**Kick-off: right above-knee prosthesis with a sensor-controlled, battery-operated knee**

A group of rehabilitation clinics wants a complete leg, from thigh socket to foot, for active amputees who walk to work, take stairs and kneel at their jobs. It will fit about 400 a year. Each socket follows a scan of one wearer's limb.

What the leg must do:
- Carry a 100 kg wearer: 1,200 N under the ball of the foot at push-off, and a 6,250 N proof load up the leg.
- Last 3 million steps.
- Resist bending with at least 110 N m anywhere from straight to 80 degrees, for stairs and stumbles, and swing freely when the foot is off the ground.
- Bend to at least 105 degrees, for low seats.
- Never fold under the wearer because the battery is flat or a wire has failed.
- Run 48 hours between charges.
- Take a kneeling wearer's weight on its front.
- Work in rain.

Limits:
- No more than 4 kg without liner and shoe.
- Knee and calf within 90 mm across and 120 mm front to back, to go under ordinary trousers.

What it must fit:
- The clinics' sockets take four M6 screws on a 36 mm square.
- Their alignment parts are the standard four-sided pyramid, held by four M8 set screws, and 30 mm tube. The technician needs at least 5 degrees of tilt each way at the knee and at the foot.
- The wearer's liner has an M6 thread in its end.
- For the first wearer the knee axis is 490 mm above the floor, with a size 26 foot in a size 42 shoe.

We are a small precision machine shop with printers. At this volume we won't cut moulds or dies, and we have no composites shop. The clinics' technicians do the final fitting and must be able to reach the electronics without sending the leg back.

---

**What push-off does to everything below the knee**

I start with the loads. On a size 26 foot the ball lies 128 mm ahead of the leg's axis, so 1,200 N there puts 154 N m into every joint from the foot to the knee. With the knee straight, a stop has to hold that moment. The 110 N m against bending is a separate case, and it must hold without current.

**Who holds the knee back**

A motor at the knee is the first idea. Going down a stair at 2 rad/s, 110 N m is 220 W to absorb, through a reducer rated for the full torque, inside 90 mm of width. With a flat battery it would also need a brake. Oil absorbs the same power passively. The wearer's hip swings the leg, and the battery only turns valves and feeds the electronics.

A rotary vane on the knee axis could do it: 15 MPa on a vane 30 mm wide, between radii of 8 and 25 mm, gives 126 N m. But it must seal along straight edges and corners, and it sits where the bearings belong. I choose a piston behind the shin, with round seals.

The bore is 24 mm, so 15 MPa gives 452 mm² × 15 = 6.8 kN. The rear lever of the knee head has a 26 mm crank. Its effective arm is 19.7 mm at the straight knee and 25.8 mm at 35 degrees, which gives 134 and 175 N m. At 80 degrees there is still 137. A 20 mm crank would give only 105 N m at the straight knee. The price is at the far end: at 120 degrees the crank is near dead centre and the damper resists with only 14 N m, so a stop pad ends the travel there. The stroke is 41.7 mm, and the piston still has 3.7 mm below it at full bend.

The rod displaces oil as it goes in. A spring-loaded accumulator piston under the working chamber moves 7.2 mm to take it, and has 4.3 mm left for warm oil. Its pressure also pushes the rod out, which helps the leg to straighten. A relief valve starts to open at about 14 MPa and passes the full flow at 15.

**Two valves that small motors can turn**

Bending and straightening each get a throttle, with a check valve for the refill. I can then shut the knee against bending and still let it straighten, which one shared throttle can't do.

Each throttle is a 6 mm rotor in a sleeve with two opposite 2.5 mm ports. One port alone would press the rotor sideways with 4.9 mm² × 15 MPa = 74 N. At a friction of 0.1 on a 3 mm radius that is 22 mN m, and the gearmotor is rated for 10. With opposite ports the side forces cancel. At 300 rpm the motor covers 90 degrees in 50 ms. The stem's seal takes about 4 mN m. Near full pressure a closely fitted sleeve may be squeezed on to its rotor and add about 6, which uses up the rating; the motor's 40 mN m peak covers it briefly. The sleeve is stainless 303 and the rotor phosphor bronze. Each rotor is ground to its own honed sleeve, since a shut valve seals by fit alone.

If the supply fails, a 22 mF capacitor shuts the flexion valve. From 6.8 down to 5 V it gives ½ × 0.022 × (6.8² − 5²) = 0.23 J, and I estimate the move at 0.12 J. A spring that closed the valve would load the motor all day. But the capacitor can't reach the motor through a broken lead, and a valve left open would let the knee fold. So the flexion valve needs that spring after all, and a motor that can hold against it but lets it turn the valve back without current: the model that follows lacks both, and no leg may go to a wearer until they are in and proven. With the valve almost shut, the spring must still beat the seal's 4 mN m, the squeezed sleeve's 6 and the drag of the unpowered gears. Opening against it then takes over 14, more than this motor's rating. The gears' drag has to be measured first; spring, motor and their room on the valve block follow from it.

**A fork, not a load-bearing shell**

A structural carbon shell would be light, but we can't make one, and it would have to come apart for every repair. I mill a fork from 7075 instead: two 7 mm cheeks, 48 mm over all, joined by a bridge under the knee and a base at the foot. Pockets 4 mm deep lighten the cheeks. Beside them push-off gives about 80 MPa (1,200 N × 130 mm to the cheeks' middle, over 2,000 mm³, plus the direct load).

The knee head turns on a hardened 14 mm shaft in lined, flanged bushes. Damper force plus a stumble at twice push-off, 2.4 kN, puts 9.2 kN on them, or about 27 MPa over two bushes 14 × 12 mm. The extension stop lies 24.5 mm ahead of the axis and sees 154 / 0.0245 = 6.3 kN. Both pads are polyurethane, 5 mm thick, in closed pockets. They stand 0.8 mm proud, so the metal takes over before the rubber is overworked.

The cylinder and valve block are one milled 7075 piece with cross drillings, so no pipes run between damper and valves. In front, the wall of the working bore is 3 mm thick: 15 × 12 / 3 = 60 MPa. The bores are hard anodised.

**Feeling the wearer's weight**

The controller must know when the foot is loaded. A sensor in the foot would need a cable down the pylon and a plug at every fitting. I put strain gauges on the neck of the tube clamp, where the whole load passes anyway. The neck is 38 mm outside and 26 inside, and sees about 41 MPa where the bolt heads' pockets thin its wall, and up to 50 just below, where the tube's bore leaves 4 mm. The shell stays 1.5 mm clear of the clamp, or it would carry load past the gauges. A ring magnet in the knee head and a Hall sensor in the right cheek give the knee angle.

All electrics ride on the shank and the damper, so no wire crosses the knee. The damper rocks a few degrees, and its leads hang in a slack bow to a clip on the frame. The 24 Wh pack stands in an aluminium guard in front of the damper, with two boards in a gasketed, vented case below it.

**Socket, pylon and foot**

The socket is a 2 mm resin core, printed to the scan, with a 2.5 mm carbon laminate laid up on it to carry the wearer. That lay-up is outside our shop, so the laminate is bought-in stock and work. An aluminium anchor plate is shut in between the two and takes the four M6 screws. A strap on the liner's M6 thread leaves through a slot in front and hooks back on itself.

Pyramids and receivers are toughened stainless 420. The receivers' openings are 26 mm squares with round corners, which keeps the M8 threads close to the pyramid and allows about 7 degrees of tilt. The pylon is 30 × 2 tube in 7075: 154 N m over 1,155 mm³ is 133 MPa. The carbon foot is bought, and a milled ankle block joins it to its pyramid.

**Making 400 without moulds**

Most metal parts are turned or milled, with jigs for the leaning holes. The shell is undercut at the calf, so no mould would release it in one piece; it is printed in resin, sanded and painted. It is 2.4 mm thick, and 4.5 in front where the wearer kneels, with a rib that lands on the frame's bridge. Oval insets on foam tape hide its screws.

The damper is built on its own and filled under vacuum, with a gauge holding the accumulator piston 4 mm off its roof. The springs and end cap follow. The head is pinned to the rod, and the damper goes into the frame with the clamp already bolted on. Boards are plugged in and calibrated in the open, and then the shell slides up over them. For service the two ovals, the charging plug, four screws, the pinch screw and the pylon come off, and the shell drops away. That loses the pylon's rotation setting, so the technician must mark it.

**Check against the brief**

- 400 a year: not shown yet. No piece needs a mould or die, but the machine and printer hours for each leg have to be added up, and a supplier found for the lay-up.
- 1,200 N, 6,250 N and 3 million steps: to be tested. The weak spot is the M2 threads in the cheeks' front edges, which leave 1.2 mm of wall; the pocket rim beside them swells from 5.5 to 10 mm. The 80 MPa in the cheeks leaves out this notch, so its fatigue stress must be worked out before the test. The clamp's grip on the tube in twist also needs a test.
- 110 N m to 80 degrees: met, 134 at the lowest at full relief flow, about 125 when the relief valve starts to open.
- Free swing: to be tested.
- 105 degrees: met, 120.
- No folding on a fault: not met when the flexion motor's lead breaks, until the valve shuts by itself. For a lost supply: to be tested, with 0.23 J against an estimated 0.12.
- 48 hours: to be tested. It allows 24 Wh / 48 h = 0.5 W on average, and holding the flexion valve open against its spring must come out of that too.
- Kneeling and rain: to be tested. The shell is open at the back, so the case, seals and varnish must keep water out. The varnish isn't in the model yet and has to be specified.
- 4 kg: met on an estimate of 3.4 kg, to be weighed.
- 90 × 120 mm: met, 77 over the pivot caps and 106 front to back.
- Tilt of 5 degrees: met, about 7.
- Socket pattern, pyramid, tube, liner thread, foot and shoe: met, with four M6 on a 36 mm square, four M8 set screws on each pyramid, 30 mm tube, an M6 liner screw, and a size 26 foot in a size 42 shoe. A 90.5 mm pylon sets the knee axis at 490 mm.
- Access for the technician: met, with the pylon off.

design.py (build123d, millimetres) builds the pieces and their assembly, and ends with product, the parts list, where each made piece names the folder of its shop programs. Its other words: bodies: what moves as one, the first standing still; joins: how the copies of a body hold; joints: a tree, each at 0 in the pose drawn; holds_by: the pair that keeps a setting, or hand, or load; lifted: off the floor for this move; stops: copies that meet at the end of a range; loops: pins that close a linkage; springs: their two ends; cables: drawn only; order: each copy with the way it comes from, and how far; show: about six seconds of the product at work; stands: false if it is held, hung or bolted down; mounted: what a wall, door or bench holds; carries: the load of its use; yearly: how many are made in a year; spec: the ratings, loads, sizes and flows of such a product; drives: what moves each axis. Part 1 of 4:

FILE: design.py
"""Right above-knee prosthesis with a sensor-controlled hydraulic knee.

x points to the toe, y to the wearer's left, z up. Pieces of the knee have their origin on the knee axis,
pieces of the damper on its lower pin, with z along the cylinder.
"""

import functools
import math
from bisect import bisect
from collections import namedtuple
from itertools import accumulate

from build123d import *


# ---------------------------------------------------------------- leg
KNEE_HEIGHT = 490  # floor to knee axis
FLEXION = 120
WEARER_KG, PROOF_LOAD = 100, 6250  # the proof load, in newtons, goes up the leg
RELIEF_BAR = 150  # at full flow, 134 N m at the straight knee, 175 at 35 degrees
TOE_LOAD = 1200  # newtons under the ball of the foot at push-off
TUBE_D, TUBE_WALL = 30, 2  # standard 30 mm pylon
LEAD = 0.4  # lead-in chamfer of bores and shaft ends
PLAY = 0.04  # slip and running fits, taken off the shaft unless that is a standard part
GRIP = 0.02  # press fits in aluminium, taken off the hole

# ---------------------------------------------------------------- shell
# Rows: height, rear, front, right, left, fullness in front and behind, place of the widest line
SHELL_ROWS = [(z, rear, front, -half, half, *rest) for z, rear, front, half, *rest in [
    (-206, -33, 24, 26.5, 2.3, 2.2, -3), (-203, -38, 26, 28.5, 2.5, 2.2, -4), (-197, -42, 27, 30, 2.7, 2.2, -4),
    (-188, -45, 28, 31.5, 2.8, 2.2, -4), (-170, -49.5, 30, 34, 2.9, 2.2, -3), (-150, -53.5, 32.5, 36, 2.9, 2.2, -2),
    (-130, -56, 35, 37.5, 2.9, 2.3, 0), (-108, -56.5, 37.5, 38, 2.9, 2.3, 1), (-88, -51, 40, 37.5, 2.9, 2.2, 2),
    (-68, -41, 42.5, 37, 2.9, 2.2, 3), (-48, -37.5, 45, 37, 2.9, 2.3, 3), (-25, -35.5, 47.5, 37.5, 3, 2.4, 3),
    (-5, -34.5, 49, 38, 3, 2.5, 3), (6, -33, 48.5, 37.5, 3, 2.6, 3), (15, -29, 46, 36.5, 3, 2.6, 4),
    (23, -20, 40.5, 33.5, 2.9, 2.7, 7), (28, -7, 34.5, 29, 2.9, 2.8, 11), (31, 7, 28, 21, 2.9, 2.8, 17)]]
SHELL_WALL, KNEELING_WALL, KNEELING_FROM = 2.4, 4.5, -50  # the front is thicker where the wearer kneels on it
HOOD_ROOM = [(14, -26, 41.5, -34, 34, 3, 2.6, 4), (21, -18, 36, -31.5, 31.5, 2.9, 2.7, 7),
             (25, -6, 30.5, -27, 27, 2.9, 2.8, 11), (27.5, 7, 26, -20, 20, 2.9, 2.8, 17)]
OPENING_W, OPENING_FOOT, OPENING_R = 50, -100, 20  # the open back
HOOD_RIM, HOOD_RIM_R = 24.5, 2.5
COLLAR_GAP = 1.5  # the shell stays clear of the gauged clamp
Oval = namedtuple("Oval", "x z width length fullness lean")
INSET = Oval(-5, -139, 35, 104, 2.9, 2.3)
SURROUND = Oval(0, -5, 33.5, 43, 2.6, 2)
INSET_T, INSET_GAP, LEDGE = 1.4, 0.2, 2
FLUTE_R, FLUTE_DEPTH, FLUTE_L = 24, 0.9, 84  # the scoop along each inset
SHELL_SCREWS = [(-3, -94), (-6, -178)]  # under the insets
SHELL_BOSS_D = 11
RIB_Z, RIB_T, RIB_LAP = -13, 5, 4  # a rib passes a kneeling wearer's weight on to the frame's bridge
SHELL_TILT, SHELL_WAY = 1.8, [(0, -15), (3, -12), (2, -15), (0, -250)]  # it comes off tipped forward, by these moves: forward, up
CAP_D, CAP_FACE, CAP_T, CAP_SPIGOT_D, CAP_SPIGOT_L, CAP_RING_D = 17, 38.6, 2, 14, 2, 13
PORT_Z, PORT_D, PORT_FLANGE_D = -155, 9, 12  # charging contacts in the calf

# ---------------------------------------------------------------- frame and knee joint
FRAME_OUT, FRAME_IN = 24, 17  # half widths of the fork
FRAME_REAR, FRAME_FRONT, CHEEK_R = -18, 14, 23
BASE_TOP, BASE_BOTTOM, FORK_R = -176, -188, 4.2
BRIDGE_REAR, BRIDGE_FRONT, BRIDGE_TOP, BRIDGE_BOTTOM = 14.5, 34.5, -9, -35
GUSSET = (-38, -18)  # the bridge's sloping underside, at the cheeks' front edge and at its own front
PROFILE_R = 8.5  # inside corners of outlines that are milled at full depth
POCKET_DEPTH, POCKET_R, POCKET_RIM = 4, 4.2, 5.5
POCKETS = [(-86, -32), (-152, -102)]  # foot and top of the lightening pockets
SWELL_RIM, SWELL_R = 10, 18  # their front rim swells to this width where a screw's thread notches it
# The shell's bosses slide over the cheeks, so leads lie in the pockets and in a groove between them, and go inside through a hole
WAY_X, WAY_Z, WAY_D, WAY_W, WAY_DEPTH = FRAME_FRONT - POCKET_RIM - POCKET_R, POCKETS[1][1] - POCKET_R, 8, 4, 2.5
# Each stop is a pad in a closed pocket. It stands so little proud that the metal round it takes over at 15 % squeeze.
Pad = namedtuple("Pad", "length width corner at")
PAD_T, PAD_PROUD, PAD_ROOM = 5, 0.8, 0.7
EXTENSION_PAD, FLEXION_PAD = Pad(14, 28, 3.5, 24.5), Pad(13, 30, 4.5, -24)
SHAFT_D, KNEE_BUSH = 14, (16, 12, 22)  # the bushes' outside, length and flange
WASHER_D, WASHER_T, WASHER_SCREW = 19, 2.5, 5  # sunk in the cheeks
HEAD_W, HEAD_TOP, HUB_R, HEAD_EDGE = 31.8, 27, 16, 0.8  # 0.2 of end play between the bushes' flanges and the cheeks
HEAD_NOSE, HEAD_BROW, HEAD_TAIL = 34, 22, 38
DISH_D, DISH_DEPTH = 19, 1  # round the upper pin, on both sides
STOP_Z = BRIDGE_TOP + PAD_PROUD  # the head's nose rests here when the knee is straight
STOP_X = BRIDGE_REAR - PAD_PROUD  # its tail arrives here at full flexion
MAGNET_OD, MAGNET_ID, MAGNET_T = 28, 23, 2.5
CRANK, CRANK_ANGLE = 26, 55  # upper damper pin, from the upright toward the rear
LOWER_PIN = (-3, -165)
PIN_D, BUSH_OD, EYE_R, EYE_W, EYE_SHANK = 8, 10, 8, 12, 15
EAR_BUSH = (BUSH_OD, 9.5, 15)
CLIP_SEAT_D, CLIP_SEAT_DEPTH, CLIP_GROOVE_D, CLIP_GROOVE_W = 16, 2, 7.6, 0.9  # DIN 471 for 8 mm
UPPER_PIN = (-CRANK * math.sin(math.radians(CRANK_ANGLE)), CRANK * math.cos(math.radians(CRANK_ANGLE)))
DAMPER_L = math.dist(UPPER_PIN, LOWER_PIN)
DAMPER_LEAN = math.degrees(math.atan2(UPPER_PIN[0] - LOWER_PIN[0], UPPER_PIN[1] - LOWER_PIN[1]))

# ---------------------------------------------------------------- tube clamp, which is also the load element
COLLAR_X, COLLAR_TOP, COLLAR_BOTTOM, COLLAR_TOP_D, COLLAR_BOTTOM_D = -2.5, -210, -235, 47, 42
TUBE_SEAT = -205
NECK_D, NECK_R, NECK_BORE, NECK_ROOF, NECK_ROOF_R, GAUGE_Z = 38, 1.5, 26, -196, 3, -202
PILOT_D, PILOT_H, PILOT_SEAT, DOWEL_X, DOWEL_D = 10, 1.8, 2, -12.5, 4
# Four M6 of class 10.9, at 14 N m, hold the neck's whole face on the frame with 48 kN: it would lift at 250 N m, and push-off gives 154
CLAMP_PCD, CLAMP_BOLT, CLAMP_BOLT_ROOM = 19, 6, 10.5
TOE_W, TOE_T = 22, 6  # the frame's foot reaches forward under the electronics case, to cover that face
PINCH_X, PINCH_Z, PINCH_SEAT = -19, -225, -8  # M5 of class 10.9, at 7 N m
CLAMP_FIT = TUBE_D + PLAY / 2  # finish-bored to IT7, for a pylon of 30 h9
SLIT_W, SLIT_SAW_D = 1.5, 40
CROSS_SLOT_W, CROSS_SLOT_H, CROSS_SLOT_Z = 18, 8, -215  # the slit ends in it, so that the collar's ears bend free of the neck

# ---------------------------------------------------------------- damper
BORE, ROD_D = 24, 10
PISTON_FIT = BORE - 2 * PLAY  # both pistons leave room for the hard anodising of their bores
BODY_W, BODY_FRONT, BODY_REAR, BODY_BOTTOM, BODY_TOP = 32, 15, -20, 15.5, 120
BODY_FOOT, FOOT_REAR = 42, -22.5  # the body is square up to here, for the end cap's screws, and deeper, for the relief valve's plug
BLOCK_REAR, BLOCK_BOTTOM, BLOCK_TOP, BLOCK_R = -37, 33, 56, 7
CHAMBER_FLOOR, ACCUMULATOR_ROOF = 46, 41
PORT_LEVEL, PORT_Y, RETURN_LEVEL, RETURN_Y = 48, 7.3, 38.2, 5.3
VALVE_X, VALVE_Y, SLEEVE_D, SLEEVE_SEAT, ROTOR_D, STEM_D = -26.5, 8, 10, 41, 6, 3
VALVE_PORT_D, VALVE_TURN, VALVE_LAP = 2.5, 90, 7  # a shut rotor stands so far past square, which leaves a land of 1.1 mm
METER_W, METER_DEPTH, METER_ANGLE = 0.5, 0.25, 27  # a groove leads up to each of the rotor's ports, deepening evenly
NOSE_D, NOSE_STEP = 9, 45.7  # the sleeves are stepped, so that their lower seals pass the ports untouched
CHECK_X, CHECK_SEAT, CHECK_SEAT_D, CHECK_BALL = -16.5, 3, 3, 4
RELIEF_Y, RELIEF_SEAT, RELIEF_SEAT_D, RELIEF_BALL = -7.8, RETURN_LEVEL + 2.3, 2.1, 3  # its oil leaves beside the ball, ahead of the spring
RISER_D, FILL_BALL, RISER_PLUG = 3.3, 4, 5  # the damper is filled through the check valves' riser; a set screw then seats a ball in it
# The passage from the rod side down to the valves leans inward, clear of the left check valve's plug. It is shut like the riser.
TRANSFER_TOP, TRANSFER_FOOT, TRANSFER_D = (-15.2, 9.7, BODY_TOP), (-15.8, 6.6, 50.6), 5.2
TRANSFER_BALL, TRANSFER_PLUG, TRANSFER_PLUG_L = 5.95, 7, 6
# The other drillings are shut by ball expander plugs, each set on the shoulder of its seat: diameter, length, and the drilling behind it
Expander = namedtuple("Expander", "d length drilling")
SMALL_PLUG, RELIEF_PLUG, LARGE_PLUG = Expander(4, 4, 3.3), Expander(5, 5.5, 4.2), Expander(6, 6.5, 5)
PLUG_BITE = 0.1  # its ball swells each sleeve so far over its seat
CRESCENT_D, CRESCENT_W, CRESCENT_OFF = 16, 3, 8.7  # undercuts that open the bores to their passages
GLAND_THREAD, GLAND_BOTTOM, GLAND_FLANGE_D, GLAND_FLANGE_T = 27, 105.5, 29, 3
GLAND_BORE, RAMP_ANGLE = 25, 30  # wider than the bore, so that the piston's ring passes the port untouched
PISTON_TOP, PISTON_T, ROD_THREAD = 101.5, 10, 6
GLAND_GROOVE_D, RING_GROOVE_W = 21.6, 2.65  # for an O-ring 21 x 2, NBR 80 Shore A
GLIDE_GROOVE_D, GLIDE_GROOVE_W, GLIDE_BORE, GLIDE_W = 19.1, 2.5, 22.1, 2.3  # for a PTFE ring on an O-ring 19 x 1.8
ROD_SEAL = (15, 3.5)  # outside and height of the U-cup
OIL_RESERVE, ACCUMULATOR_T, ACCUMULATOR_CROWN, SPRING_SEAT_D, SPRING_FLOOR = 4, 8, 1.5, 19.8, 6.5
ACCUMULATOR_TOP = ACCUMULATOR_ROOF - OIL_RESERVE
HOLD_BOSS_D, HOLD_THREAD = 8, 4  # a setting gauge screws in here, and holds the accumulator's piston while the damper is filled
CAP_FLANGE, CAP_PILOT_H, CAP_SCREWS, CAP_VENT_Z = 10.5, 2, (11.5, 12), 8.2
BRIDGE_H, BRIDGE_PLATE, CHANNEL_W, BRIDGE_W, BRIDGE_SCREWS = 12.6, 1.6, 8.6, 28, (-30, -23.5)
MOTOR_FACE = BLOCK_TOP + BRIDGE_H
COUPLING_D, COUPLING_L, COUPLING_HUB, COUPLING_BORE_L = 8, 9.6, 2.6, 3.2
COVER_WALL, COVER_BLEND, COVER_SCREW_Z, COVER_SCREW_SEAT = 1.3, 3, 85, 16
COVER_SLOPE, COVER_SLOPE_AT = 38, (-31.5, 102)  # its top lies along the socket's back at full flexion
THERMISTOR_AT = (BODY_REAR, 0, 76)
Coil = namedtuple("Coil", "wire outer active free fitted")


def nested(ball, coil_bore):
    """How far from a ball's centre a spring's end coil seats on it."""
    return math.sqrt(ball**2 - coil_bore**2) / 2


CHECK_BALL_Y = CHECK_SEAT + nested(CHECK_BALL, CHECK_SEAT_D)
RELIEF_BALL_Z = RELIEF_SEAT - nested(RELIEF_BALL, RELIEF_SEAT_D)
CHECK_COIL = Coil(0.25, 4, 5, 5.1, BODY_W / 2 - LARGE_PLUG.length - CHECK_BALL_Y - nested(CHECK_BALL, 3.5))
RELIEF_COIL = Coil(0.8, 4, 15, 23.2, RELIEF_BALL_Z - nested(RELIEF_BALL, 2.4) - BODY_BOTTOM - RELIEF_PLUG.length)
ACCUMULATOR_COIL = Coil(2.4, 19.4, 5, 37.8, ACCUMULATOR_TOP - ACCUMULATOR_CROWN - SPRING_FLOOR)
INNER_COIL = ACCUMULATOR_COIL._replace(wire=1.8, outer=14, active=7.25)  # nested in it, of the other hand: together 4.3 to 7.8 bar

# ---------------------------------------------------------------- battery and boards
CELL_D, PACK_X, PACK_TOP, PACK_L = 18.6, 23.5, -38, 68
CRADLE_TOP, CRADLE_WALL, CRADLE_GAP, CRADLE_R, CRADLE_SCREW_Z = -42, 1.5, 0.2, (8, 10), (-50, -96)  # radii inside and outside
FRONT_SCREW_Y, M2_BOSS_D, M2_CLEAR, M2_HEAD_ROOM = 21.8, 4.4, 2.2, 4  # of the M2 screws in the cheeks' front edges
FRONT_W = 2 * FRONT_SCREW_Y + M2_BOSS_D
CASE_Z, CASE_W, CASE_L, CASE_R, CASE_WALL, CASE_EAR_Z, CASE_EAR = -145, 39, 71, 4, 1.4, 20, (6, 2.5)  # the ears' width and thickness
CASE_DEPTHS, CASE_ROOF_W, CASE_EDGE_R = (11.3, 18.6), 40, 9.2  # at its foot and at its top: it follows the shell's front
CASE_FLOOR, GASKET_T, GASKET_FREE, GASKET_W = 1, 1, 1.5, 2.2
CASE_NOTCHES = [(-14.8, 1, 5, 2.2), (-15, -1, 1.4, 1.4), (14.8, -1, 3.6, 3.2), (15.2, 1, 2.2, 1.2)]  # for the leads: place across, top or foot, width, height
VENT_AT, VENT_D, MEMBRANE_D, MEMBRANE_T = (27.3, 6.4), 3, 6, 0.2  # in the left wall by the buzzer: lets sound and vapour out, and no water in
BOARD_W, BOARD_L, BOARD_T, BOARD_R, SPACER_L = 24, 66, 1.2, 3, 3.5
BOARD_HOLES = [(x, y) for x in (-9, 9) for y in (-30, 30)]
RESERVE, RESERVE_AT = (20, 15, 4), 24  # the capacitor that shuts the flexion valve when the supply fails
ANGLE_W, ANGLE_L, ANGLE_T, ANGLE_Z = 22, 14, 0.8, -19.5
ANGLE_HOLES = [(-8, 0), (8, 0)]
ANGLE_POCKET, ANGLE_LID, ANGLE_LID_T, ANGLE_WAY = (24, 16), (29, 19.5), 0.5, 9  # the way takes its plug, which is sealed in with silicone
# Keyed sockets on the boards' long edges: the edge and the place along it. No lead reaches a second socket of its size.
MAIN_PLUGS = {"angle": (1, 11), "link": (1, 0), "gauges": (1, -20), "damper": (-1, -4.5), "reserve": (-1, -22)}
POWER_PLUGS = {"vibrator": (-1, 23), "pack": (-1, 12.5), "link": (-1, 0), "charge": (1, -14)}
PLUG_H = 1.5  # a lead's height above its board
CHARGER_AT, HEAT_PAD = (-1, -15), (10, 12)  # a soft pad under the charger passes its 2 W on to the case's base and the frame
# The charging socket stays in the shell. Its lead plugs in behind the left inset, where the jack lies sunk in the cheek's pocket.
JACK_AT, JACK_W, JACK_T, JACK_L, JACK_PLUG_L, JACK_NOSE = (0, -130), 7, 3.6, 12, 9, (5, 2.2, 6)
VIBRATOR_AT, VIBRATOR_D, VIBRATOR_T = (-5, -70), 10, 2.7
GAUGE_W, GAUGE_L, GAUGE_T, GAUGE_SLEEVE_L, GAUGE_SLEEVE_T = 6, 7, 0.2, 11, 0.8
CLIP_AT, CLIP_BORE, CLIP_WALL, CLIP_L, CLIP_REACH = (FRAME_REAR, 9, -182), 3.6, 0.8, 7, 7  # holds the damper's leads

# ---------------------------------------------------------------- standard four-sided pyramid and its receiver
# Heights count from the pyramid's neck.
NECK_W, PYRAMID_H, PYRAMID_LEAN, PYRAMID_D, DOME_R = 12, 11, 14, 22, 25
ROOT_Z, ROOT_R = 1, 2  # each face runs out in a radius, into a floor that is square to it
SPHERE_D = 38  # the receiver's seat stays on the sphere through 7 degrees each way
KNEE_DOME_H, FOOT_DOME_D, FOOT_DOME_H = 8, 46, 11
TONGUE, TONGUE_W, TONGUE_L, TONGUE_R = (-11.5, 18), 12.4, 14, 4.5  # from rear to front, under the knee's pyramid
CROSS_PIN_D, CROSS_PIN_L, CROSS_PIN_X, CROSS_PIN_DROP = 6, 30, (-5.5, 12), 7  # through head and tongue
SPIGOT_D, SPIGOT_L, SPIGOT_PLAY, FOOT_DOWEL_X = 16, 10, 0.15, 14  # under the foot's pyramid
RECEIVER_BORE, RECEIVER_D, RECEIVER_BOTTOM, RECEIVER_ROOF = 26, 37, -4.1, 14
RECEIVER_CORNER = 7.5  # the opening is square, so that the screws' threads come close to the pyramid
LOBE_W, LOBE_FOOT_D, LOBE_D, LOBE_TOP = 14, 39, 45, 8.5
SET_SCREW_Z, SET_SCREW_L = 7, 16  # four M8 at 90 degrees; each has 8.5 of thread, and keeps 7 at full tilt
KNEE_NECK = HEAD_TOP + KNEE_DOME_H
PLATE_W, PLATE_D, PLATE_Z, PLATE_T, PLATE_PITCH = 48, 62, 15, 6, 36  # standard socket plate: four M6 on a 36 square
FOOT_NECK = 177.5  # above the floor
SLEEVE_OD, SLEEVE_TOP, PYLON_SEAT = 33, 41.5, 17
PYLON_L = KNEE_HEIGHT + TUBE_SEAT - FOOT_NECK - PYLON_SEAT

# ---------------------------------------------------------------- socket, shaped to one wearer
SOCKET_BASE = KNEE_NECK + PLATE_Z + PLATE_T
# Its back is flat low down: tilted 7 degrees on the pyramid, it still clears the calf at full flexion.
SOCKET_ROWS = [(z, rear, front, right, left, n_front, n_rear, (rear + front) / 2) for z, rear, front, right, left, n_front, n_rear in [
    (SOCKET_BASE, -28, 36, -33, 37, 2.4, 3.8), (62, -28.5, 46, -38, 51, 2.3, 3.6), (74, -30, 55, -44, 65, 2.2, 3.6), (100, -44, 63, -55, 73, 2.1, 2.5),
    (140, -76, 66, -77, 70, 2.1, 2.1), (190, -99, 67, -102, 59, 2.1, 2.1), (240, -102, 67, -108, 49, 2.1, 2.1),
    (290, -91, 56, -103, 40, 2.1, 2.1), (345, -70, 45, -92, 27, 2.1, 2.1)]]
# A printed core gives the limb's shape. The laminate that is laid up on it carries the wearer, and shuts the anchor plate in.
SOCKET_WALL, SOCKET_FLOOR, BRIM_R = 4.5, 16, 1.5
LAMINATE_T, LAMINATE_FLOOR = 2.5, 5  # six plies of carbon braid, and twice that under the anchor plate
# The core thickens into a bowl above the floor
BOWL_ROWS = [(SOCKET_BASE + SOCKET_FLOOR, -21, 30, -26, 34, 2.4, 3.6, 5), (74, -23.5, 39, -32, 45, 2.3, 3.6, 8), (85, -28.5, 51.5, -42, 61, 2.2, 3.2, 11),
             (100, -37.5, 57.5, -49.5, 67.5, 2.1, 2.5, 10), (120, -53.5, 60, -60.5, 67, 2.1, 2.2, 2)]
ANCHOR_W, ANCHOR_T, ANCHOR_BORE, ANCHOR_EDGE, ANCHOR_SUNK = PLATE_W, 6, 26, 1, 2  # it is sunk so far into the core
BRIM_HEADING = 72  # the brim falls in this direction, from the hip's wing to the groin
BRIM = [(-135, 343), (-100, 334), (-55, 299), (0, 250), (40, 223), (90, 212)]
LANYARD_HEADING, LANYARD_W, LANYARD_T, LANYARD_END = 10, 12, 2, 150  # the strap's free end hangs down to here
LANYARD_SLOT, LOOP_Z, LOOP_BAR_D, LOOP_W = (14, 3), 215, 6, 22
LINER_SCREW = 6  # the thread in the liner's end

# ---------------------------------------------------------------- foot, sock and shoe; heights from the floor
ANKLE_TOP, ANKLE_H, ANKLE_REAR, ANKLE_R, FOOT_W = FOOT_NECK - FOOT_DOME_H, 46, -15, 21, 40
ANKLE_BOLT_SEAT, ANKLE_BOLT_ROOM = 20, 17  # the bolt's seat lies so far under the top, in a bore so wide
KEEL_T, KEEL_BEND_R, KEEL_SCREW_Z, KEEL_SCREW_Y, KEEL_TOE = 9, 64, (128, 159), 13, 148
KEEL_PLATE_T, KEEL_PLATE_RIM = 4, 6.5
LEAF_Z, LEAF_T, LEAF_HEEL, LEAF_TOE, LEAF_ARCH, TOE_SCREW_X, TOE_SCREW_Y = 34, 4, -56, 166, 5, 128, 10
UPPER_ROWS = [(z, rear, front, -half, half, *rest) for z, rear, front, half, *rest in [
    (24, -78, 186, 44, 2.6, 3.4, 90), (38, -81, 193, 46, 2.6, 3.4, 90), (54, -81, 195, 46, 2.6, 3.4, 88), (66, -80, 187, 44, 2.5, 3.2, 78),
    (73, -79, 158, 42.5, 2.3, 3, 52), (79, -78, 122, 41.5, 2.3, 2.8, 30), (90, -76, 90, 40, 2.2, 2.6, 10),
    (108, -69, 61, 37.5, 2.2, 2.4, 0), (126, -59, 43, 35.5, 2.2, 2.3, -6), (142, -54, 33, 34, 2.2, 2.3, -9)]]
SHOE_WALL, SOCK_T, FOOT_COVER_TOP = 3.5, 1, 104
SHOE_COLLAR = [(-75, 131), (-45, 131), (-15, 124), (10, 123), (25, 134), (50, 141)]
PADDING_T = 1.5
PADDINGS = [[(-90, 56), (-58, 56), (-43, 96), (-32, 104), (-4, 112), (14, 119), (14, 139), (-90, 139)],  # heel band and collar
            [(26, 139), (28, 126), (44, 112), (70, 112), (70, 139)]]  # tongue
# Rows of the sole: place along the foot, bottom, top, right, left, fullness above and below, height of the widest line
SOLE_ROWS = [(x, bottom, top, -half, half, *rest) for x, bottom, top, half, *rest in [
    (-97, 6, 22, 12, 2.5, 3, 12), (-92, 2, 36, 28, 2.6, 4, 11), (-80, 0, 47, 39, 3, 5, 11), (-55, 0, 54, 47, 3.6, 6, 11),
    (-22, 0, 51, 49, 4.5, 6, 11), (12, 0, 39, 49, 5, 6, 11), (60, 0, 34, 51, 5, 6, 11), (120, 1, 35, 54, 5, 6, 13),
    (160, 5, 41, 49, 4.5, 5, 18), (184, 10, 51, 38, 3.5, 4, 25), (197, 15, 57, 24, 3, 3, 33), (202, 24, 52, 10, 2.5, 2.5, 37)]]
TREAD_PODS = [(-14, 31, 46, 36), (66, 34, 48, 34), (116, 36, 46, 36), (160, 28, 38, 32)]  # x, y, length, width
SOLE_CREASES = [(40, 17), (95, 18), (145, 23)]
WELT_RUN, WELT_DROP, WELT_R = (-84, 156), 7, 1.2  # the groove under the sole's top edge
HEEL_SCOOP, HEEL_SCOOP_R, HEEL_SCOOP_DEPTH = (-26, 17), 70, 2.5
CUFF, CUFF_RIBS = [(142, -49, 28, 29), (166, -37, 26, 27)], 44  # height, rear, front, half width
CUFF_TOP, CUFF_SLOPE = 152, 14

UP, DOWN, FORWARD, BACK, LEFT, RIGHT = (0, 0, 1), (0, 0, -1), (1, 0, 0), (-1, 0, 0), (0, 1, 0), (0, -1, 0)
ON_FLOOR = (Align.CENTER, Align.CENTER, Align.MIN)
HANGING = (Align.CENTER, Align.CENTER, Align.MAX)


# ================================================================ modelling helpers
def contour(rear, front, right, left, n_front, n_rear, mid, count=32):
    """Evenly spaced points round a rounded section; fullness 2 is an ellipse, 6 nearly square."""
    fine = []
    for k in range(801):
        c, s = -math.cos(k * math.pi / 400), math.sin(k * math.pi / 400)
        n, reach = (n_front, front - mid) if c > 0 else (n_rear, rear - mid)
        fine.append(Vector(mid + reach * abs(c) ** (2 / n), (right + left) / 2 + (left - right) / 2 * math.copysign(abs(s) ** (2 / n), s)))
    run = [0, *accumulate((b - a).length for a, b in zip(fine, fine[1:]))]
    spots = [(bisect(run, s := run[-1] * k / count) - 1, s) for k in range(count)]
    return [fine[i] + (fine[i + 1] - fine[i]) * ((s - run[i]) / (run[i + 1] - run[i])) for i, s in spots]


def loop(points):
    return Wire([Edge.make_spline(points, periodic=True, parameters=list(range(len(points) + 1)))])


def even(rows, count):
    """Rows at even steps, on curves that pass through the given ones and never overshoot them."""
    steps = [math.hypot(b[0] - a[0], max(abs(v - u) for u, v in zip(a[1:5], b[1:5]))) for a, b in zip(rows, rows[1:])]
    rates = [[(v - u) / h for u, v in zip(a, b)] for a, b, h in zip(rows, rows[1:], steps)]
    slopes = [rates[0], *([2 * p * q / (p + q) if p * q > 0 else 0 for p, q in zip(a, b)] for a, b in zip(rates, rates[1:])), rates[-1]]
    out = []
    for i in range(count):
        s, k = i * sum(steps) / (count - 1), 0
        while k < len(steps) - 1 and s > steps[k]:
            s, k = s - steps[k], k + 1
        t, h = s / steps[k], steps[k]
        out.append([(1 + 2 * t) * (1 - t) ** 2 * a + t * (1 - t) ** 2 * h * p + t * t * (3 - 2 * t) * b + t * t * (t - 1) * h * q
                    for a, b, p, q in zip(rows[k], rows[k + 1], slopes[k], slopes[k + 1])])
    return out


def row_at(rows, z):
    fine = even(rows, 200)
    k = min(bisect([r[0] for r in fine], z), len(fine) - 1)
    t = (z - fine[k - 1][0]) / (fine[k][0] - fine[k - 1][0])
    return [a + (b - a) * t for a, b in zip(fine[k - 1], fine[k])]


def sculpted(rows, count=24, lying=False):
    """A smooth solid through rows that are stacked along z, or along x if it is lying."""
    return Solid.make_loft([loop([Vector(r[0], p.Y, p.X) if lying else Vector(p.X, p.Y, r[0]) for p in contour(*r[1:])]) for r in even(rows, count)])


def within(rows, wall, bottom, top):
    """The rows of the room that a wall leaves, from one height to another."""
    out = []
    for k, r in enumerate(rows):
        a, b = rows[max(k - 1, 0)], rows[min(k + 1, len(rows) - 1)]
        out.append((r[0], *(r[i] + wall * math.hypot(1, (b[i] - a[i]) / (b[0] - a[0])) * (1 if i % 2 else -1) for i in range(1, 5)), *r[5:]))
    return [row_at(out, bottom), *(r for r in out if bottom + 3 < r[0] < top - 3), row_at(out, top)]


def side(y):
    """The sketch plane at y, with x forward and z up; it extrudes toward the right."""
    return Plane.XZ.offset(-y)


def turned(profile):
    """A solid of revolution about z through corners (diameter, z); (diameter, z, radius) is reached by an arc."""
    edges = []
    for a, b in zip(profile, [*profile[1:], profile[0]]):
        start, end = Vector(a[0] / 2, 0, a[1]), Vector(b[0] / 2, 0, b[1])
        if len(b) == 2:
            edges.append(Edge.make_line(start, end))
        else:
            chord = end - start
            rise = math.copysign(abs(b[2]) - math.sqrt(b[2] ** 2 - chord.length**2 / 4), b[2])
            edges.append(Edge.make_three_point_arc(start, (start + end) / 2 + Vector(chord.Z, 0, -chord.X).normalized() * rise, end))
    return Solid.revolve(Face(Wire(edges)), 360, Axis.Z)


def groove(d, root, middle, width):
    """The corners of a square groove, going up."""
    return [(d, middle - width / 2), (root, middle - width / 2), (root, middle + width / 2), (d, middle + width / 2)]


# A hole from "at" along "along". kind: drill (ends in a point), flat, ream, seat (reamed, with a flat floor), bore, pocket,
# step (reamed, ends in the drill's cone) or lead (only the chamfer at a bore's far end). A tapped hole has "thread" as its thread's length.
Bore = namedtuple("Bore", "at along d depth kind thread pitch lead", defaults=("drill", 0, 0, 0))
COARSE = {1.6: 0.35, 2: 0.4, 2.5: 0.45, 3: 0.5, 4: 0.7, 5: 0.8, 6: 1, 7: 1, 8: 1.25, 10: 1.5}
POINT = 0.3  # a drill's point, in diameters


def tapped(at, along, d, thread, depth=None, pitch=None, kind="drill"):
    pitch = pitch or COARSE[d]
    return Bore(at, along, d, depth or thread + 3 * pitch, kind, thread, pitch)


def core(hole):
    """The size that a hole is drilled to."""
    return round(hole.d - hole.pitch + 0.001, 2 if hole.d < 3 else 1) if hole.thread else hole.d


def drilled(holes):
    """The solids that a list of holes takes away."""
    out = []
    for h in holes:
        mouth = [(h.d + 2 * h.lead, 0), (h.d, h.lead)] if h.lead else [(h.d, 0)]
        step = [(h.d, h.thread), (core(h), h.thread)] if 0 < h.thread < h.depth else []
        d = core(h) if step else h.d
        profile = [(0, -2), (mouth[0][0], -2), *mouth[not h.lead:], *step, (d, h.depth), (0, h.depth + POINT * d * (h.kind in ("drill", "step")))]
        out.append(Plane(h.at, z_dir=h.along) * turned(profile))
    return out


def seated(at, out, x_dir=None):
    """The place of a screw or washer that bears at a point, its head toward "out"."""
    return Plane(at, x_dir=x_dir, z_dir=out).location


def threads(holes):
    return [{"male": False, "d": h.d, "pitch": h.pitch, "from": list(h.at), "to": list(Vector(h.at) + Vector(h.along) * h.thread)} for h in holes if h.thread]


def stud(d, pitch, start, end, male=True):
    return {"male": male, "d": d, "pitch": pitch, "from": [0, 0, start], "to": [0, 0, end]}


# ================================================================ shell and its insets
@functools.cache
def skin():
    return sculpted(SHELL_ROWS, 36)


def skin_y(x, z):
    """Half the shell's width at a place on its side."""
    _, rear, front, _, half, n_front, n_rear, mid = row_at(SHELL_ROWS, z)
    n, reach = (n_front, front - mid) if x > mid else (n_rear, mid - rear)
    return half * (1 - (abs(x - mid) / reach) ** n) ** (1 / n)


def oval_prism(oval, grow, hand=-1):
    """An oval, grown all round, pushed through one side of the shell (-1 right, 1 left)."""
    a, b = oval.width / 2 + grow, oval.length / 2 + grow
    points = [p.rotate(Axis.Z, -oval.lean) for p in contour(-a, a, -b, b, oval.fullness, oval.fullness, 0, 48)]
    return Solid.extrude(Face(loop([Vector(oval.x + p.X, hand * (FRAME_OUT - 1), oval.z + p.Y) for p in points])), (0, hand * 25, 0))


def sunk_skin(depth, hand=-1):
    return Pos(0, -hand * depth, 0) * skin()


def port_seat():
    """The flat on the calf's middle line where the charging socket sits."""
    above, below = row_at(SHELL_ROWS, PORT_Z + 4), row_at(SHELL_ROWS, PORT_Z - 4)
    out = Vector(below[0] - above[0], 0, above[1] - below[1]).normalized()
    return Plane(Vector(row_at(SHELL_ROWS, PORT_Z)[1], 0, PORT_Z) - out * 0.9, z_dir=out)


def make_shell():
    bottom = SHELL_ROWS[0][0]
    room = [(z, rear, front - (KNEELING_WALL - SHELL_WALL) * (z > KNEELING_FROM), *rest)
            for z, rear, front, *rest in within(SHELL_ROWS, SHELL_WALL, bottom + SHELL_WALL, 6)] + HOOD_ROOM
    with BuildPart() as shell:
        add(skin())
        add(sculpted(room, 30), mode=Mode.SUBTRACT)
        with BuildSketch(Plane.YZ.offset(-10)):  # open back
            with Locations((0, OPENING_FOOT)):
                RectangleRounded(OPENING_W, 200, OPENING_R, align=(Align.CENTER, Align.MIN))
        extrude(amount=-60, mode=Mode.SUBTRACT)
        with BuildSketch():  # open top, behind the hood
            with Locations((HOOD_RIM, 0)):
                RectangleRounded(80, OPENING_W, HOOD_RIM_R, align=(Align.MAX, Align.CENTER))
        extrude(amount=50, mode=Mode.SUBTRACT)
        with Locations((COLLAR_X, 0, bottom)):
            Cylinder(COLLAR_TOP_D / 2 + COLLAR_GAP, 4 * SHELL_WALL, mode=Mode.SUBTRACT)
        with BuildPart(Plane.XY.offset(RIB_Z), mode=Mode.PRIVATE) as rib:  # notched round the bridge
            with Locations((BRIDGE_FRONT - RIB_LAP, 0, 0)):
                Box(40, 4 * FRAME_OUT, RIB_T, align=(Align.MIN, Align.CENTER, Align.CENTER))
            Box(2 * (BRIDGE_FRONT + INSET_GAP), 2 * (FRAME_OUT + INSET_GAP), RIB_T, mode=Mode.SUBTRACT)
        add(rib.part & Pos(-INSET_T, 0, 0) * skin())
        for hand in (-1, 1):
            for oval in (INSET, SURROUND):
                add(oval_prism(oval, -LEDGE, hand), mode=Mode.SUBTRACT)
            for x, z in SHELL_SCREWS:  # bosses that reach in to the frame
                end = INSET.z + math.copysign(INSET.length / 2 - LEDGE, z - INSET.z)
                with BuildSketch(side(hand * FRAME_OUT), mode=Mode.PRIVATE) as boss:
                    with Locations((x, (z + end) / 2)):
                        SlotCenterToCenter(abs(end - z), SHELL_BOSS_D, rotation=90)
                add(Solid.extrude(boss.sketch.face(), (0, hand * 20, 0)) & sunk_skin(INSET_T / 2, hand))
                add(drilled([Bore((x, hand * FRAME_OUT, z), (0, hand, 0), 3.4, 2 * SHELL_WALL)]), mode=Mode.SUBTRACT)
                with Locations(seated((x, hand * (FRAME_OUT + SHELL_WALL), z), (0, hand, 0))):
                    Cylinder(3.4, 20, align=ON_FLOOR, mode=Mode.SUBTRACT)
            for oval in (INSET, SURROUND):  # ledges that the insets are taped to
                add(oval_prism(oval, INSET_GAP, hand) - sunk_skin(INSET_T, hand), mode=Mode.SUBTRACT)
        with Locations(port_seat()):
            Cylinder(PORT_FLANGE_D / 2 + INSET_GAP, 5, align=ON_FLOOR, mode=Mode.SUBTRACT)
            Cylinder(PORT_D / 2 + INSET_GAP / 2, 10, mode=Mode.SUBTRACT)
    return shell.part


def lid(oval, backing, thickness):
    """The piece of the skin inside an oval, thicker over its backing."""
    thick = (sunk_skin(INSET_T / 2) & oval_prism(backing, 0)) - sunk_skin(thickness)
    return (skin() & oval_prism(oval, 0)) - sunk_skin(INSET_T) + thick


@functools.cache
def make_right_inset():
    rings = []
    for k in range(9):  # the scoop runs out of the surface at both ends
        t = k / 4 - 1
        z = INSET.z + t * FLUTE_L / 2
        x = INSET.x + (z - INSET.z) * math.tan(math.radians(INSET.lean))
        out = Vector(skin_y(x - 1, z) - skin_y(x + 1, z), -2, 0).normalized()
        centre = Vector(x, -skin_y(x, z), z) + out * (FLUTE_R - FLUTE_DEPTH * (1 - 1.4 * t**4))
        rings.append(Wire.make_circle(FLUTE_R, Plane(centre, x_dir=RIGHT, z_dir=UP)))
    with BuildPart() as inset:
        add(lid(INSET, INSET._replace(width=20, length=64, z=INSET.z + 3), INSET_T + FLUTE_DEPTH))
        add(Solid.make_loft(rings), mode=Mode.SUBTRACT)
    return inset.part


def make_left_inset():
    with BuildPart() as inset:
        add(make_right_inset().mirror(Plane.XZ))
    return inset.part


@functools.cache
def make_right_surround():
    backing = SURROUND._replace(width=SURROUND.width - 3 * LEDGE, length=SURROUND.length - 3 * LEDGE)
    with BuildPart() as surround:
        add(lid(SURROUND, backing, INSET_T + CAP_SPIGOT_L))
        with Locations(side(CAP_T - CAP_FACE)):
            Cylinder(CAP_D / 2 + INSET_GAP, 5, align=ON_FLOOR, mode=Mode.SUBTRACT)
            Cylinder(CAP_SPIGOT_D / 2 + INSET_GAP / 2, 10, mode=Mode.SUBTRACT)
    return surround.part


def make_left_surround():
    with BuildPart() as surround:
        add(make_right_surround().mirror(Plane.XZ))
    return surround.part


CAP_PROFILE = [(0, -CAP_SPIGOT_L), (CAP_SPIGOT_D - 2 * LEAD, -CAP_SPIGOT_L), (CAP_SPIGOT_D, LEAD - CAP_SPIGOT_L), (CAP_SPIGOT_D, 0),
               (CAP_D, 0), (CAP_D, CAP_T - 0.6), (CAP_D - 1.2, CAP_T), (0, CAP_T)]
CAP_RING_W, CAP_RING_DEPTH = 1, 0.4


def make_pivot_cap():
    with BuildPart() as cap:
        add(turned(CAP_PROFILE))
        with BuildSketch(Plane.XY.offset(CAP_T)):
            Circle((CAP_RING_D + CAP_RING_W) / 2)
            Circle((CAP_RING_D - CAP_RING_W) / 2, mode=Mode.SUBTRACT)
        extrude(amount=-CAP_RING_DEPTH, mode=Mode.SUBTRACT)
    return cap.part


# ================================================================ frame
CHEEK_T = FRAME_OUT - FRAME_IN
POCKET_Y, WASHER_Y = FRAME_OUT - POCKET_DEPTH, FRAME_OUT - WASHER_T
PAD_SUNK = PAD_T - PAD_PROUD
CRADLE_SCREWS = [(FRAME_FRONT, hand * FRONT_SCREW_Y, z) for z in CRADLE_SCREW_Z for hand in (-1, 1)]
CASE_SCREWS = [(hand * FRONT_SCREW_Y, way * CASE_EAR_Z) for way in (-1, 1) for hand in (-1, 1)]
CLAMP_BOLTS = [tuple(Vector(CLAMP_PCD / 2, 0).rotate(Axis.Z, 45 + 90 * k))[:2] for k in range(4)]
FRAME_HOLES = [
    *(Bore((0, hand * FRAME_OUT, 0), (0, -hand, 0), WASHER_D + 0.2, WASHER_T, "pocket") for hand in (-1, 1)),
    Bore((0, -WASHER_Y, 0), LEFT, SHAFT_D, 2 * FRAME_OUT - WASHER_T, "ream", lead=LEAD),
    Bore((0, WASHER_Y, 0), RIGHT, SHAFT_D, 1, "lead", lead=LEAD),
    *(Bore((LOWER_PIN[0], hand * FRAME_OUT, LOWER_PIN[1]), (0, -hand, 0), CLIP_SEAT_D, CLIP_SEAT_DEPTH, "pocket") for hand in (-1, 1)),
    Bore((LOWER_PIN[0], CLIP_SEAT_DEPTH - FRAME_OUT, LOWER_PIN[1]), LEFT, PIN_D, 2 * FRAME_OUT - CLIP_SEAT_DEPTH, "ream", lead=LEAD),
    *(tapped((x, hand * FRAME_OUT, z), (0, -hand, 0), 3, CHEEK_T + 1) for hand in (-1, 1) for x, z in SHELL_SCREWS),
    *(tapped((x, -POCKET_Y, ANGLE_Z + z), LEFT, 2, CHEEK_T - POCKET_DEPTH + 1) for x, z in ANGLE_HOLES),
    *(tapped(at, BACK, 2, 4.1, 4.7) for at in (*CRADLE_SCREWS, *((FRAME_FRONT, y, CASE_Z + z) for y, z in CASE_SCREWS))),
    *(Bore((WAY_X, hand * POCKET_Y, WAY_Z), (0, -hand, 0), WAY_D, CHEEK_T - POCKET_DEPTH + 1) for hand in (-1, 1)),
    tapped(CLIP_AT, FORWARD, 3, 5.5),
    Bore((0, 0, BASE_BOTTOM), UP, PILOT_D, PILOT_SEAT, "pocket", lead=LEAD),
    *(tapped((x, y, BASE_BOTTOM), UP, CLAMP_BOLT, BASE_TOP - BASE_BOTTOM + 2) for x, y in CLAMP_BOLTS),
    Bore((DOWEL_X, 0, BASE_BOTTOM), UP, DOWEL_D - GRIP, BASE_TOP - BASE_BOTTOM + 1, "ream", lead=LEAD),
]

def make_frame():
    slope = math.atan2(BRIDGE_TOP, BRIDGE_FRONT) + math.acos(CHEEK_R / math.hypot(BRIDGE_FRONT, BRIDGE_TOP))  # where the gusset meets the round
    with BuildPart() as frame:
        with BuildSketch(Plane.XZ) as cheek:
            Circle(CHEEK_R)
            Polygon((FRAME_REAR, 0), (FRAME_REAR, BASE_BOTTOM), (FRAME_FRONT, BASE_BOTTOM), (FRAME_FRONT, GUSSET[0]), (BRIDGE_FRONT, GUSSET[1]),
                    (BRIDGE_FRONT, BRIDGE_TOP), (CHEEK_R * math.cos(slope), CHEEK_R * math.sin(slope)), align=None)
            fillet(cheek.vertices().filter_by(lambda v: GUSSET[0] - 1 < v.Y < -1 and v.X < FRAME_FRONT + 1), PROFILE_R)
        extrude(amount=FRAME_OUT, both=True)
        with BuildSketch(Plane.YZ):  # the fork, below and above the bridge
            with Locations((0, BASE_TOP)):
                RectangleRounded(2 * FRAME_IN, BRIDGE_BOTTOM - BASE_TOP, FORK_R, align=(Align.CENTER, Align.MIN))
            with Locations((0, BRIDGE_TOP)):
                Rectangle(2 * FRAME_IN, 2 * CHEEK_R, align=(Align.CENTER, Align.MIN))
        extrude(amount=BRIDGE_FRONT + 1, both=True, mode=Mode.SUBTRACT)
        with BuildSketch(Plane.YZ.offset(BRIDGE_REAR)):  # behind the bridge
            with Locations((0, (BRIDGE_TOP + BRIDGE_BOTTOM) / 2)):
                Rectangle(2 * FRAME_IN, BRIDGE_TOP - BRIDGE_BOTTOM + 4 * FORK_R)
        extrude(amount=-2 * CHEEK_R, mode=Mode.SUBTRACT)
        with Locations((FRAME_FRONT, 0, BASE_BOTTOM)):
            Box(NECK_D / 2 - FRAME_FRONT, TOE_W, TOE_T, align=(Align.MIN, Align.CENTER, Align.MIN))
        for pad, plane in ((EXTENSION_PAD, Plane((EXTENSION_PAD.at, 0, BRIDGE_TOP))), (FLEXION_PAD, Plane((BRIDGE_REAR, 0, FLEXION_PAD.at), UP, BACK))):
            with BuildSketch(plane):  # the pads' pockets, with room to bulge
                RectangleRounded(pad.length + 2 * PAD_ROOM, pad.width + 2 * PAD_ROOM, pad.corner + PAD_ROOM)
            extrude(amount=-PAD_SUNK, mode=Mode.SUBTRACT)
        for hand in (-1, 1):
            with BuildSketch(side(hand * POCKET_Y)) as pockets:
                for foot, top in POCKETS:
                    with Locations(((FRAME_REAR + FRAME_FRONT) / 2, foot)):
                        RectangleRounded(FRAME_FRONT - FRAME_REAR - 2 * POCKET_RIM, top - foot, POCKET_R, align=(Align.CENTER, Align.MIN))
                with Locations(*((FRAME_FRONT - SWELL_RIM + SWELL_R, z) for z in (CRADLE_SCREW_Z[0], CASE_Z + CASE_EAR_Z))):
                    Circle(SWELL_R, mode=Mode.SUBTRACT)
                fillet(pockets.vertices(Select.LAST), POCKET_R)
                with Locations((0, ANGLE_Z)):  # the right one holds the angle board
                    RectangleRounded(*ANGLE_POCKET, POCKET_R)
            extrude(amount=-hand * POCKET_DEPTH, mode=Mode.SUBTRACT)
        with Locations((0, -FRAME_OUT, (ANGLE_Z + POCKETS[0][1]) / 2)):  # way for its plug
            Box(ANGLE_WAY, 2 * POCKET_DEPTH, ANGLE_L, mode=Mode.SUBTRACT)
        with BuildSketch(side(-FRAME_OUT)):  # groove for the leads of angle board and vibrator
            with Locations((WAY_X, (POCKETS[0][0] + POCKETS[1][1]) / 2)):
                SlotCenterToCenter(POCKETS[0][0] - POCKETS[1][1] + 2 * POCKET_R, WAY_W, rotation=90)
        extrude(amount=-WAY_DEPTH, mode=Mode.SUBTRACT)
        add(drilled(FRAME_HOLES), mode=Mode.SUBTRACT)
    return frame.part


def plate(length, width, corner, thickness, holes=(), hole_d=0):
    """A flat piece with round corners."""
    with BuildPart() as flat:
        with BuildSketch():
            RectangleRounded(length, width, corner)
            if holes:
                with Locations(*holes):
                    Circle(hole_d / 2, mode=Mode.SUBTRACT)
        extrude(amount=thickness)
    return flat.part


def make_extension_pad():
    return plate(*EXTENSION_PAD[:3], PAD_T)  # polyurethane, 95 Shore A


def make_flexion_pad():
    return plate(*FLEXION_PAD[:3], PAD_T)  # polyurethane, 95 Shore A


# ================================================================ tube clamp
CLAMP_NECK = [(NECK_D + 2 * NECK_R, COLLAR_TOP), (NECK_D, COLLAR_TOP + NECK_R, -NECK_R), (NECK_D, BASE_BOTTOM - LEAD),
              (NECK_D - 2 * LEAD, BASE_BOTTOM), (PILOT_D - PLAY, BASE_BOTTOM), (PILOT_D - PLAY, BASE_BOTTOM + PILOT_H - LEAD),
              (PILOT_D - PLAY - 2 * LEAD, BASE_BOTTOM + PILOT_H)]
CLAMP_BORE = [(0, NECK_ROOF), (NECK_BORE - 2 * NECK_ROOF_R, NECK_ROOF), (NECK_BORE, NECK_ROOF - NECK_ROOF_R, -NECK_ROOF_R),
              (NECK_BORE, TUBE_SEAT), (CLAMP_FIT, TUBE_SEAT), (CLAMP_FIT, COLLAR_BOTTOM + 1),
              (TUBE_D + 2, COLLAR_BOTTOM)]  # takes the standard 30 mm pylon, 30 deep
COLLAR_PROFILE = [(0, COLLAR_BOTTOM), (COLLAR_BOTTOM_D - 2, COLLAR_BOTTOM), (COLLAR_BOTTOM_D, COLLAR_BOTTOM + 1),
                  (COLLAR_TOP_D, COLLAR_TOP), (0, COLLAR_TOP)]
DOWEL_L, DOWEL_OUT, DOWEL_SEAT = 12, 4, 4.5
CLAMP_HOLES = [
    Bore((PINCH_X, -COLLAR_TOP_D / 2, PINCH_Z), LEFT, 9, COLLAR_TOP_D / 2 + PINCH_SEAT, "pocket"),
    Bore((PINCH_X, PINCH_SEAT, PINCH_Z), LEFT, 5.5, -PINCH_SEAT, "flat"),
    tapped((PINCH_X, 0, PINCH_Z), LEFT, 5, 19, 22),
    Bore((DOWEL_X, 0, BASE_BOTTOM), DOWN, DOWEL_D + PLAY, DOWEL_SEAT, "pocket", lead=LEAD),
    *(Bore((x, y, BASE_BOTTOM), DOWN, CLAMP_BOLT + 0.6, BASE_BOTTOM - NECK_ROOF + NECK_ROOF_R) for x, y in CLAMP_BOLTS),
    *(Bore((x, y, TUBE_SEAT), UP, CLAMP_BOLT_ROOM, NECK_ROOF - TUBE_SEAT, "flat") for x, y in CLAMP_BOLTS),
]
SLIT_X, SLIT_END = -TUBE_D / 2 - SLIT_SAW_D / 2 + 5, CROSS_SLOT_Z + (CROSS_SLOT_H - SLIT_SAW_D) / 2 - 0.5  # the saw's middle where it stops


def make_tube_clamp():
    with BuildPart() as clamp:
        with Locations((COLLAR_X, 0, 0)):
            add(turned(COLLAR_PROFILE))
        add(turned([(0, COLLAR_TOP), *CLAMP_NECK, (0, CLAMP_NECK[-1][1])]))
        add(turned([(0, COLLAR_BOTTOM), *CLAMP_BORE]), mode=Mode.SUBTRACT)
        add(drilled(CLAMP_HOLES), mode=Mode.SUBTRACT)
        with BuildSketch(Plane.YZ):
            with Locations((0, CROSS_SLOT_Z)):
                SlotOverall(CROSS_SLOT_W, CROSS_SLOT_H)
        extrude(amount=-COLLAR_TOP_D, mode=Mode.SUBTRACT)
        with BuildSketch(Plane.XZ):
            with Locations((SLIT_X, SLIT_END + SLIT_SAW_D / 2)):
                SlotOverall(2 * SLIT_SAW_D, SLIT_SAW_D, rotation=90, align=(Align.MAX, Align.CENTER))
        extrude(amount=SLIT_W / 2, both=True, mode=Mode.SUBTRACT)
    return clamp.part


# ================================================================ knee head, shaft and pins
def flexed(x, z):
    """The point of the head that arrives at x, z when the knee is fully bent."""
    p = Vector(x, 0, z).rotate(Axis.Y, FLEXION)
    return p.X, p.Z


FORK_W, FORK_END = EYE_W + 0.4, UPPER_PIN[0] + EYE_R + 1
MAGNET_SEAT, MAGNET_GROOVE = MAGNET_T + 0.2, (MAGNET_OD + 0.1, MAGNET_ID - 0.1)
PIN_LOCK_Y, DISH_Y = 10.5, HEAD_W / 2 - DISH_DEPTH
TONGUE_ROOM = 0.3  # before and under the pyramid's tongue
CROSS_PINS = [(x, HEAD_TOP - CROSS_PIN_DROP) for x in CROSS_PIN_X]
HEAD_HOLES = [
    Bore((0, -HEAD_W / 2, 0), LEFT, KNEE_BUSH[0], HEAD_W, "bore", lead=2 * LEAD),
    Bore((0, HEAD_W / 2, 0), RIGHT, KNEE_BUSH[0], 1, "lead", lead=2 * LEAD),
    *(Bore((UPPER_PIN[0], hand * HEAD_W / 2, UPPER_PIN[1]), (0, -hand, 0), DISH_D, DISH_DEPTH, "pocket") for hand in (-1, 1)),
    Bore((UPPER_PIN[0], -DISH_Y, UPPER_PIN[1]), LEFT, PIN_D, HEAD_W - DISH_DEPTH, "ream", lead=LEAD),
    *(Bore((x, -HEAD_W / 2, z), LEFT, CROSS_PIN_D - GRIP, HEAD_W, "ream", lead=LEAD) for x, z in CROSS_PINS),
    tapped((UPPER_PIN[0], PIN_LOCK_Y, HEAD_TOP), DOWN, 4, HEAD_TOP - UPPER_PIN[1] - 2, HEAD_TOP - UPPER_PIN[1], kind="flat"),
]


def make_knee_head():
    tail_root, tail_tip, nape = flexed(STOP_X, -HUB_R / 2), flexed(STOP_X, -HEAD_TAIL), (UPPER_PIN[0] - 5, HEAD_TOP)
    with BuildPart() as head:
        with BuildSketch(Plane.XZ) as outline:
            Polygon((0, STOP_Z), (HEAD_NOSE, STOP_Z), (HEAD_NOSE, 0), (HEAD_BROW, HEAD_TOP), nape, tail_tip, tail_root, align=None)
            for corner, radius in (((HEAD_NOSE, 0), 15), ((HEAD_BROW, HEAD_TOP), 4), (nape, 9), (tail_tip, 4)):
                fillet(outline.vertices().sort_by_distance(corner)[0], radius)
            Circle(HUB_R)
            for corner in ((HUB_R - 2, STOP_Z), tail_root):
                fillet(outline.vertices().filter_by(lambda v: abs(math.hypot(v.X, v.Y) - HUB_R) < 0.01).sort_by_distance(corner)[0], FORK_R)
        extrude(amount=HEAD_W / 2, both=True)
        chamfer(head.faces().filter_by(Axis.Y).edges(), HEAD_EDGE)
        with Locations((FORK_END, 0, 0)):  # fork for the rod's eye
            Box(40, FORK_W, 80, align=(Align.MAX, Align.CENTER, Align.CENTER), mode=Mode.SUBTRACT)
        with BuildSketch(Plane.XY.offset(HEAD_TOP)):  # slot for the pyramid's tongue
            with Locations((TONGUE[1] + TONGUE_ROOM, 0)):
                RectangleRounded(2 * TONGUE[1] + 2 * FORK_R, TONGUE_W, FORK_R, align=(Align.MAX, Align.CENTER))
        extrude(amount=-TONGUE_L - TONGUE_ROOM, mode=Mode.SUBTRACT)
        with BuildSketch(side(-HEAD_W / 2)):  # groove of the ring magnet
            Circle(MAGNET_GROOVE[0] / 2)
            Circle(MAGNET_GROOVE[1] / 2, mode=Mode.SUBTRACT)
        extrude(amount=-MAGNET_SEAT, mode=Mode.SUBTRACT)
        add(drilled(HEAD_HOLES), mode=Mode.SUBTRACT)
    return head.part


def pin_profile(d, length, grooves=()):
    half = length / 2
    return [(0, -half), (d - 2 * LEAD, -half), (d, LEAD - half), *(c for g in grooves for c in groove(d, *g)), (d, half - LEAD), (d - 2 * LEAD, half), (0, half)]


SHAFT_L = 2 * WASHER_Y - 0.1  # the end screws draw the cheeks in until their washers seat on the shaft
SHAFT_PROFILE = pin_profile(SHAFT_D - 0.02, SHAFT_L)
SHAFT_HOLES = [tapped((0, 0, way * SHAFT_L / 2), (0, 0, -way), WASHER_SCREW, 9)._replace(lead=0.8) for way in (-1, 1)]
SUNK_HEAD_D = 2.24 * WASHER_SCREW  # ISO 10642
WASHER_PROFILE = [(WASHER_D, 0), (WASHER_D, WASHER_T), (SUNK_HEAD_D, WASHER_T), (SUNK_HEAD_D - 2 * WASHER_T + 0.6, 0.3), (SUNK_HEAD_D - 2 * WASHER_T + 0.6, 0)]
CLIP_Y = FRAME_OUT - CLIP_SEAT_DEPTH
LOCK_GROOVE_D = 7
LOCK_GROOVES = [(LOCK_GROOVE_D, PIN_LOCK_Y, 4.15)]
CLIP_GROOVES = [(CLIP_GROOVE_D, way * (CLIP_Y + CLIP_GROOVE_W / 2), CLIP_GROOVE_W) for way in (-1, 1)]
UPPER_PIN_PROFILE = pin_profile(PIN_D - 0.02, 2 * DISH_Y, LOCK_GROOVES)
LOWER_PIN_PROFILE = pin_profile(PIN_D - 0.02, 2 * FRAME_OUT - 0.1, CLIP_GROOVES)


def make_main_shaft():
    with BuildPart() as shaft:
        add(turned(SHAFT_PROFILE))
        add(drilled(SHAFT_HOLES), mode=Mode.SUBTRACT)
    return shaft.part


def make_shaft_washer():
    with BuildPart() as washer:
        add(turned(WASHER_PROFILE))
    return washer.part


def make_upper_pin():
    with BuildPart() as pin:
        add(turned(UPPER_PIN_PROFILE))
    return pin.part


def make_lower_pin():
    with BuildPart() as pin:
        add(turned(LOWER_PIN_PROFILE))
    return pin.part


# ================================================================ damper
# Bending drives the oil under the piston through the right (flexion) valve into the accumulator, from where the left
# check valve refills the rod side. Straightening drives the rod side's oil through the left (extension) valve, and the
# right check valve refills the room under the piston. The accumulator's pressure drives both refills, and is
# the extension assist: it pushes the rod out with 33 N at the straight knee and 51 N at 62 degrees, against 22 N of seal drag.
# The oil is HVLP 22.
GLAND_THREAD_L, GLAND_THREAD_BORE = 6.3, 8
RAMPS = [(BODY_TOP - GLAND_THREAD_BORE, GLAND_THREAD - 1, GLAND_BORE), (PISTON_TOP, GLAND_BORE, BORE)]  # lead the rings in: height, from, to
CAP_SCREW_SPOTS = [(i * CAP_SCREWS[0], j * CAP_SCREWS[1]) for i in (-1, 1) for j in (-1, 1)]
CYLINDER_BORES = [
    Bore((0, 0, BODY_TOP), DOWN, BORE, BODY_TOP - CHAMBER_FLOOR, "bore"),
    Bore((0, 0, BODY_TOP), DOWN, GLAND_BORE, BODY_TOP - PISTON_TOP, "bore"),
    tapped((0, 0, BODY_TOP), DOWN, GLAND_THREAD, GLAND_THREAD_L, GLAND_THREAD_BORE, 1, "bore"),
    Bore((0, 0, BODY_BOTTOM), UP, BORE, ACCUMULATOR_ROOF - BODY_BOTTOM, "bore", lead=2 * LEAD),
    *(Bore((VALVE_X, y, BLOCK_TOP), DOWN, NOSE_D, BLOCK_TOP - SLEEVE_SEAT, "seat") for y in (-VALVE_Y, VALVE_Y)),
    *(Bore((VALVE_X, y, BLOCK_TOP), DOWN, SLEEVE_D, BLOCK_TOP - NOSE_STEP, "step") for y in (-VALVE_Y, VALVE_Y)),
    *(Bore((VALVE_X, y, SLEEVE_SEAT), DOWN, 8, SLEEVE_SEAT - RETURN_LEVEL + 2.3, "flat") for y in (-VALVE_Y, VALVE_Y)),
]


def plugged(at, along, plug, depth, kind="flat"):
    """The seat of an expander plug, and the drilling that it shuts."""
    return Bore(at, along, plug.d, plug.length, "flat"), Bore(at, along, plug.drilling, depth, kind)


REAR_SEATS, PASSAGES = zip(*(plugged((BLOCK_REAR, y, z), FORWARD, SMALL_PLUG, end - BLOCK_REAR, "drill") for y, z, end in (
    (-PORT_Y, PORT_LEVEL, -6), (PORT_Y, PORT_LEVEL, CHECK_X), (-RETURN_Y, RETURN_LEVEL, -8), (RETURN_Y, RETURN_LEVEL, -8))))
SIDE_SEATS, CHECK_HOLES = zip(*(plugged((CHECK_X, hand * BODY_W / 2, PORT_LEVEL), (0, -hand, 0), LARGE_PLUG, BODY_W / 2 - CHECK_SEAT) for hand in (-1, 1)))
FOOT_SEAT, RELIEF_HOLE = plugged((CHECK_X, RELIEF_Y, BODY_BOTTOM), UP, RELIEF_PLUG, RELIEF_SEAT - BODY_BOTTOM)
FILL_BALL_Z = BODY_BOTTOM + RISER_PLUG + FILL_BALL / 2
FILL_SEAT = FILL_BALL_Z + nested(FILL_BALL, RISER_D)
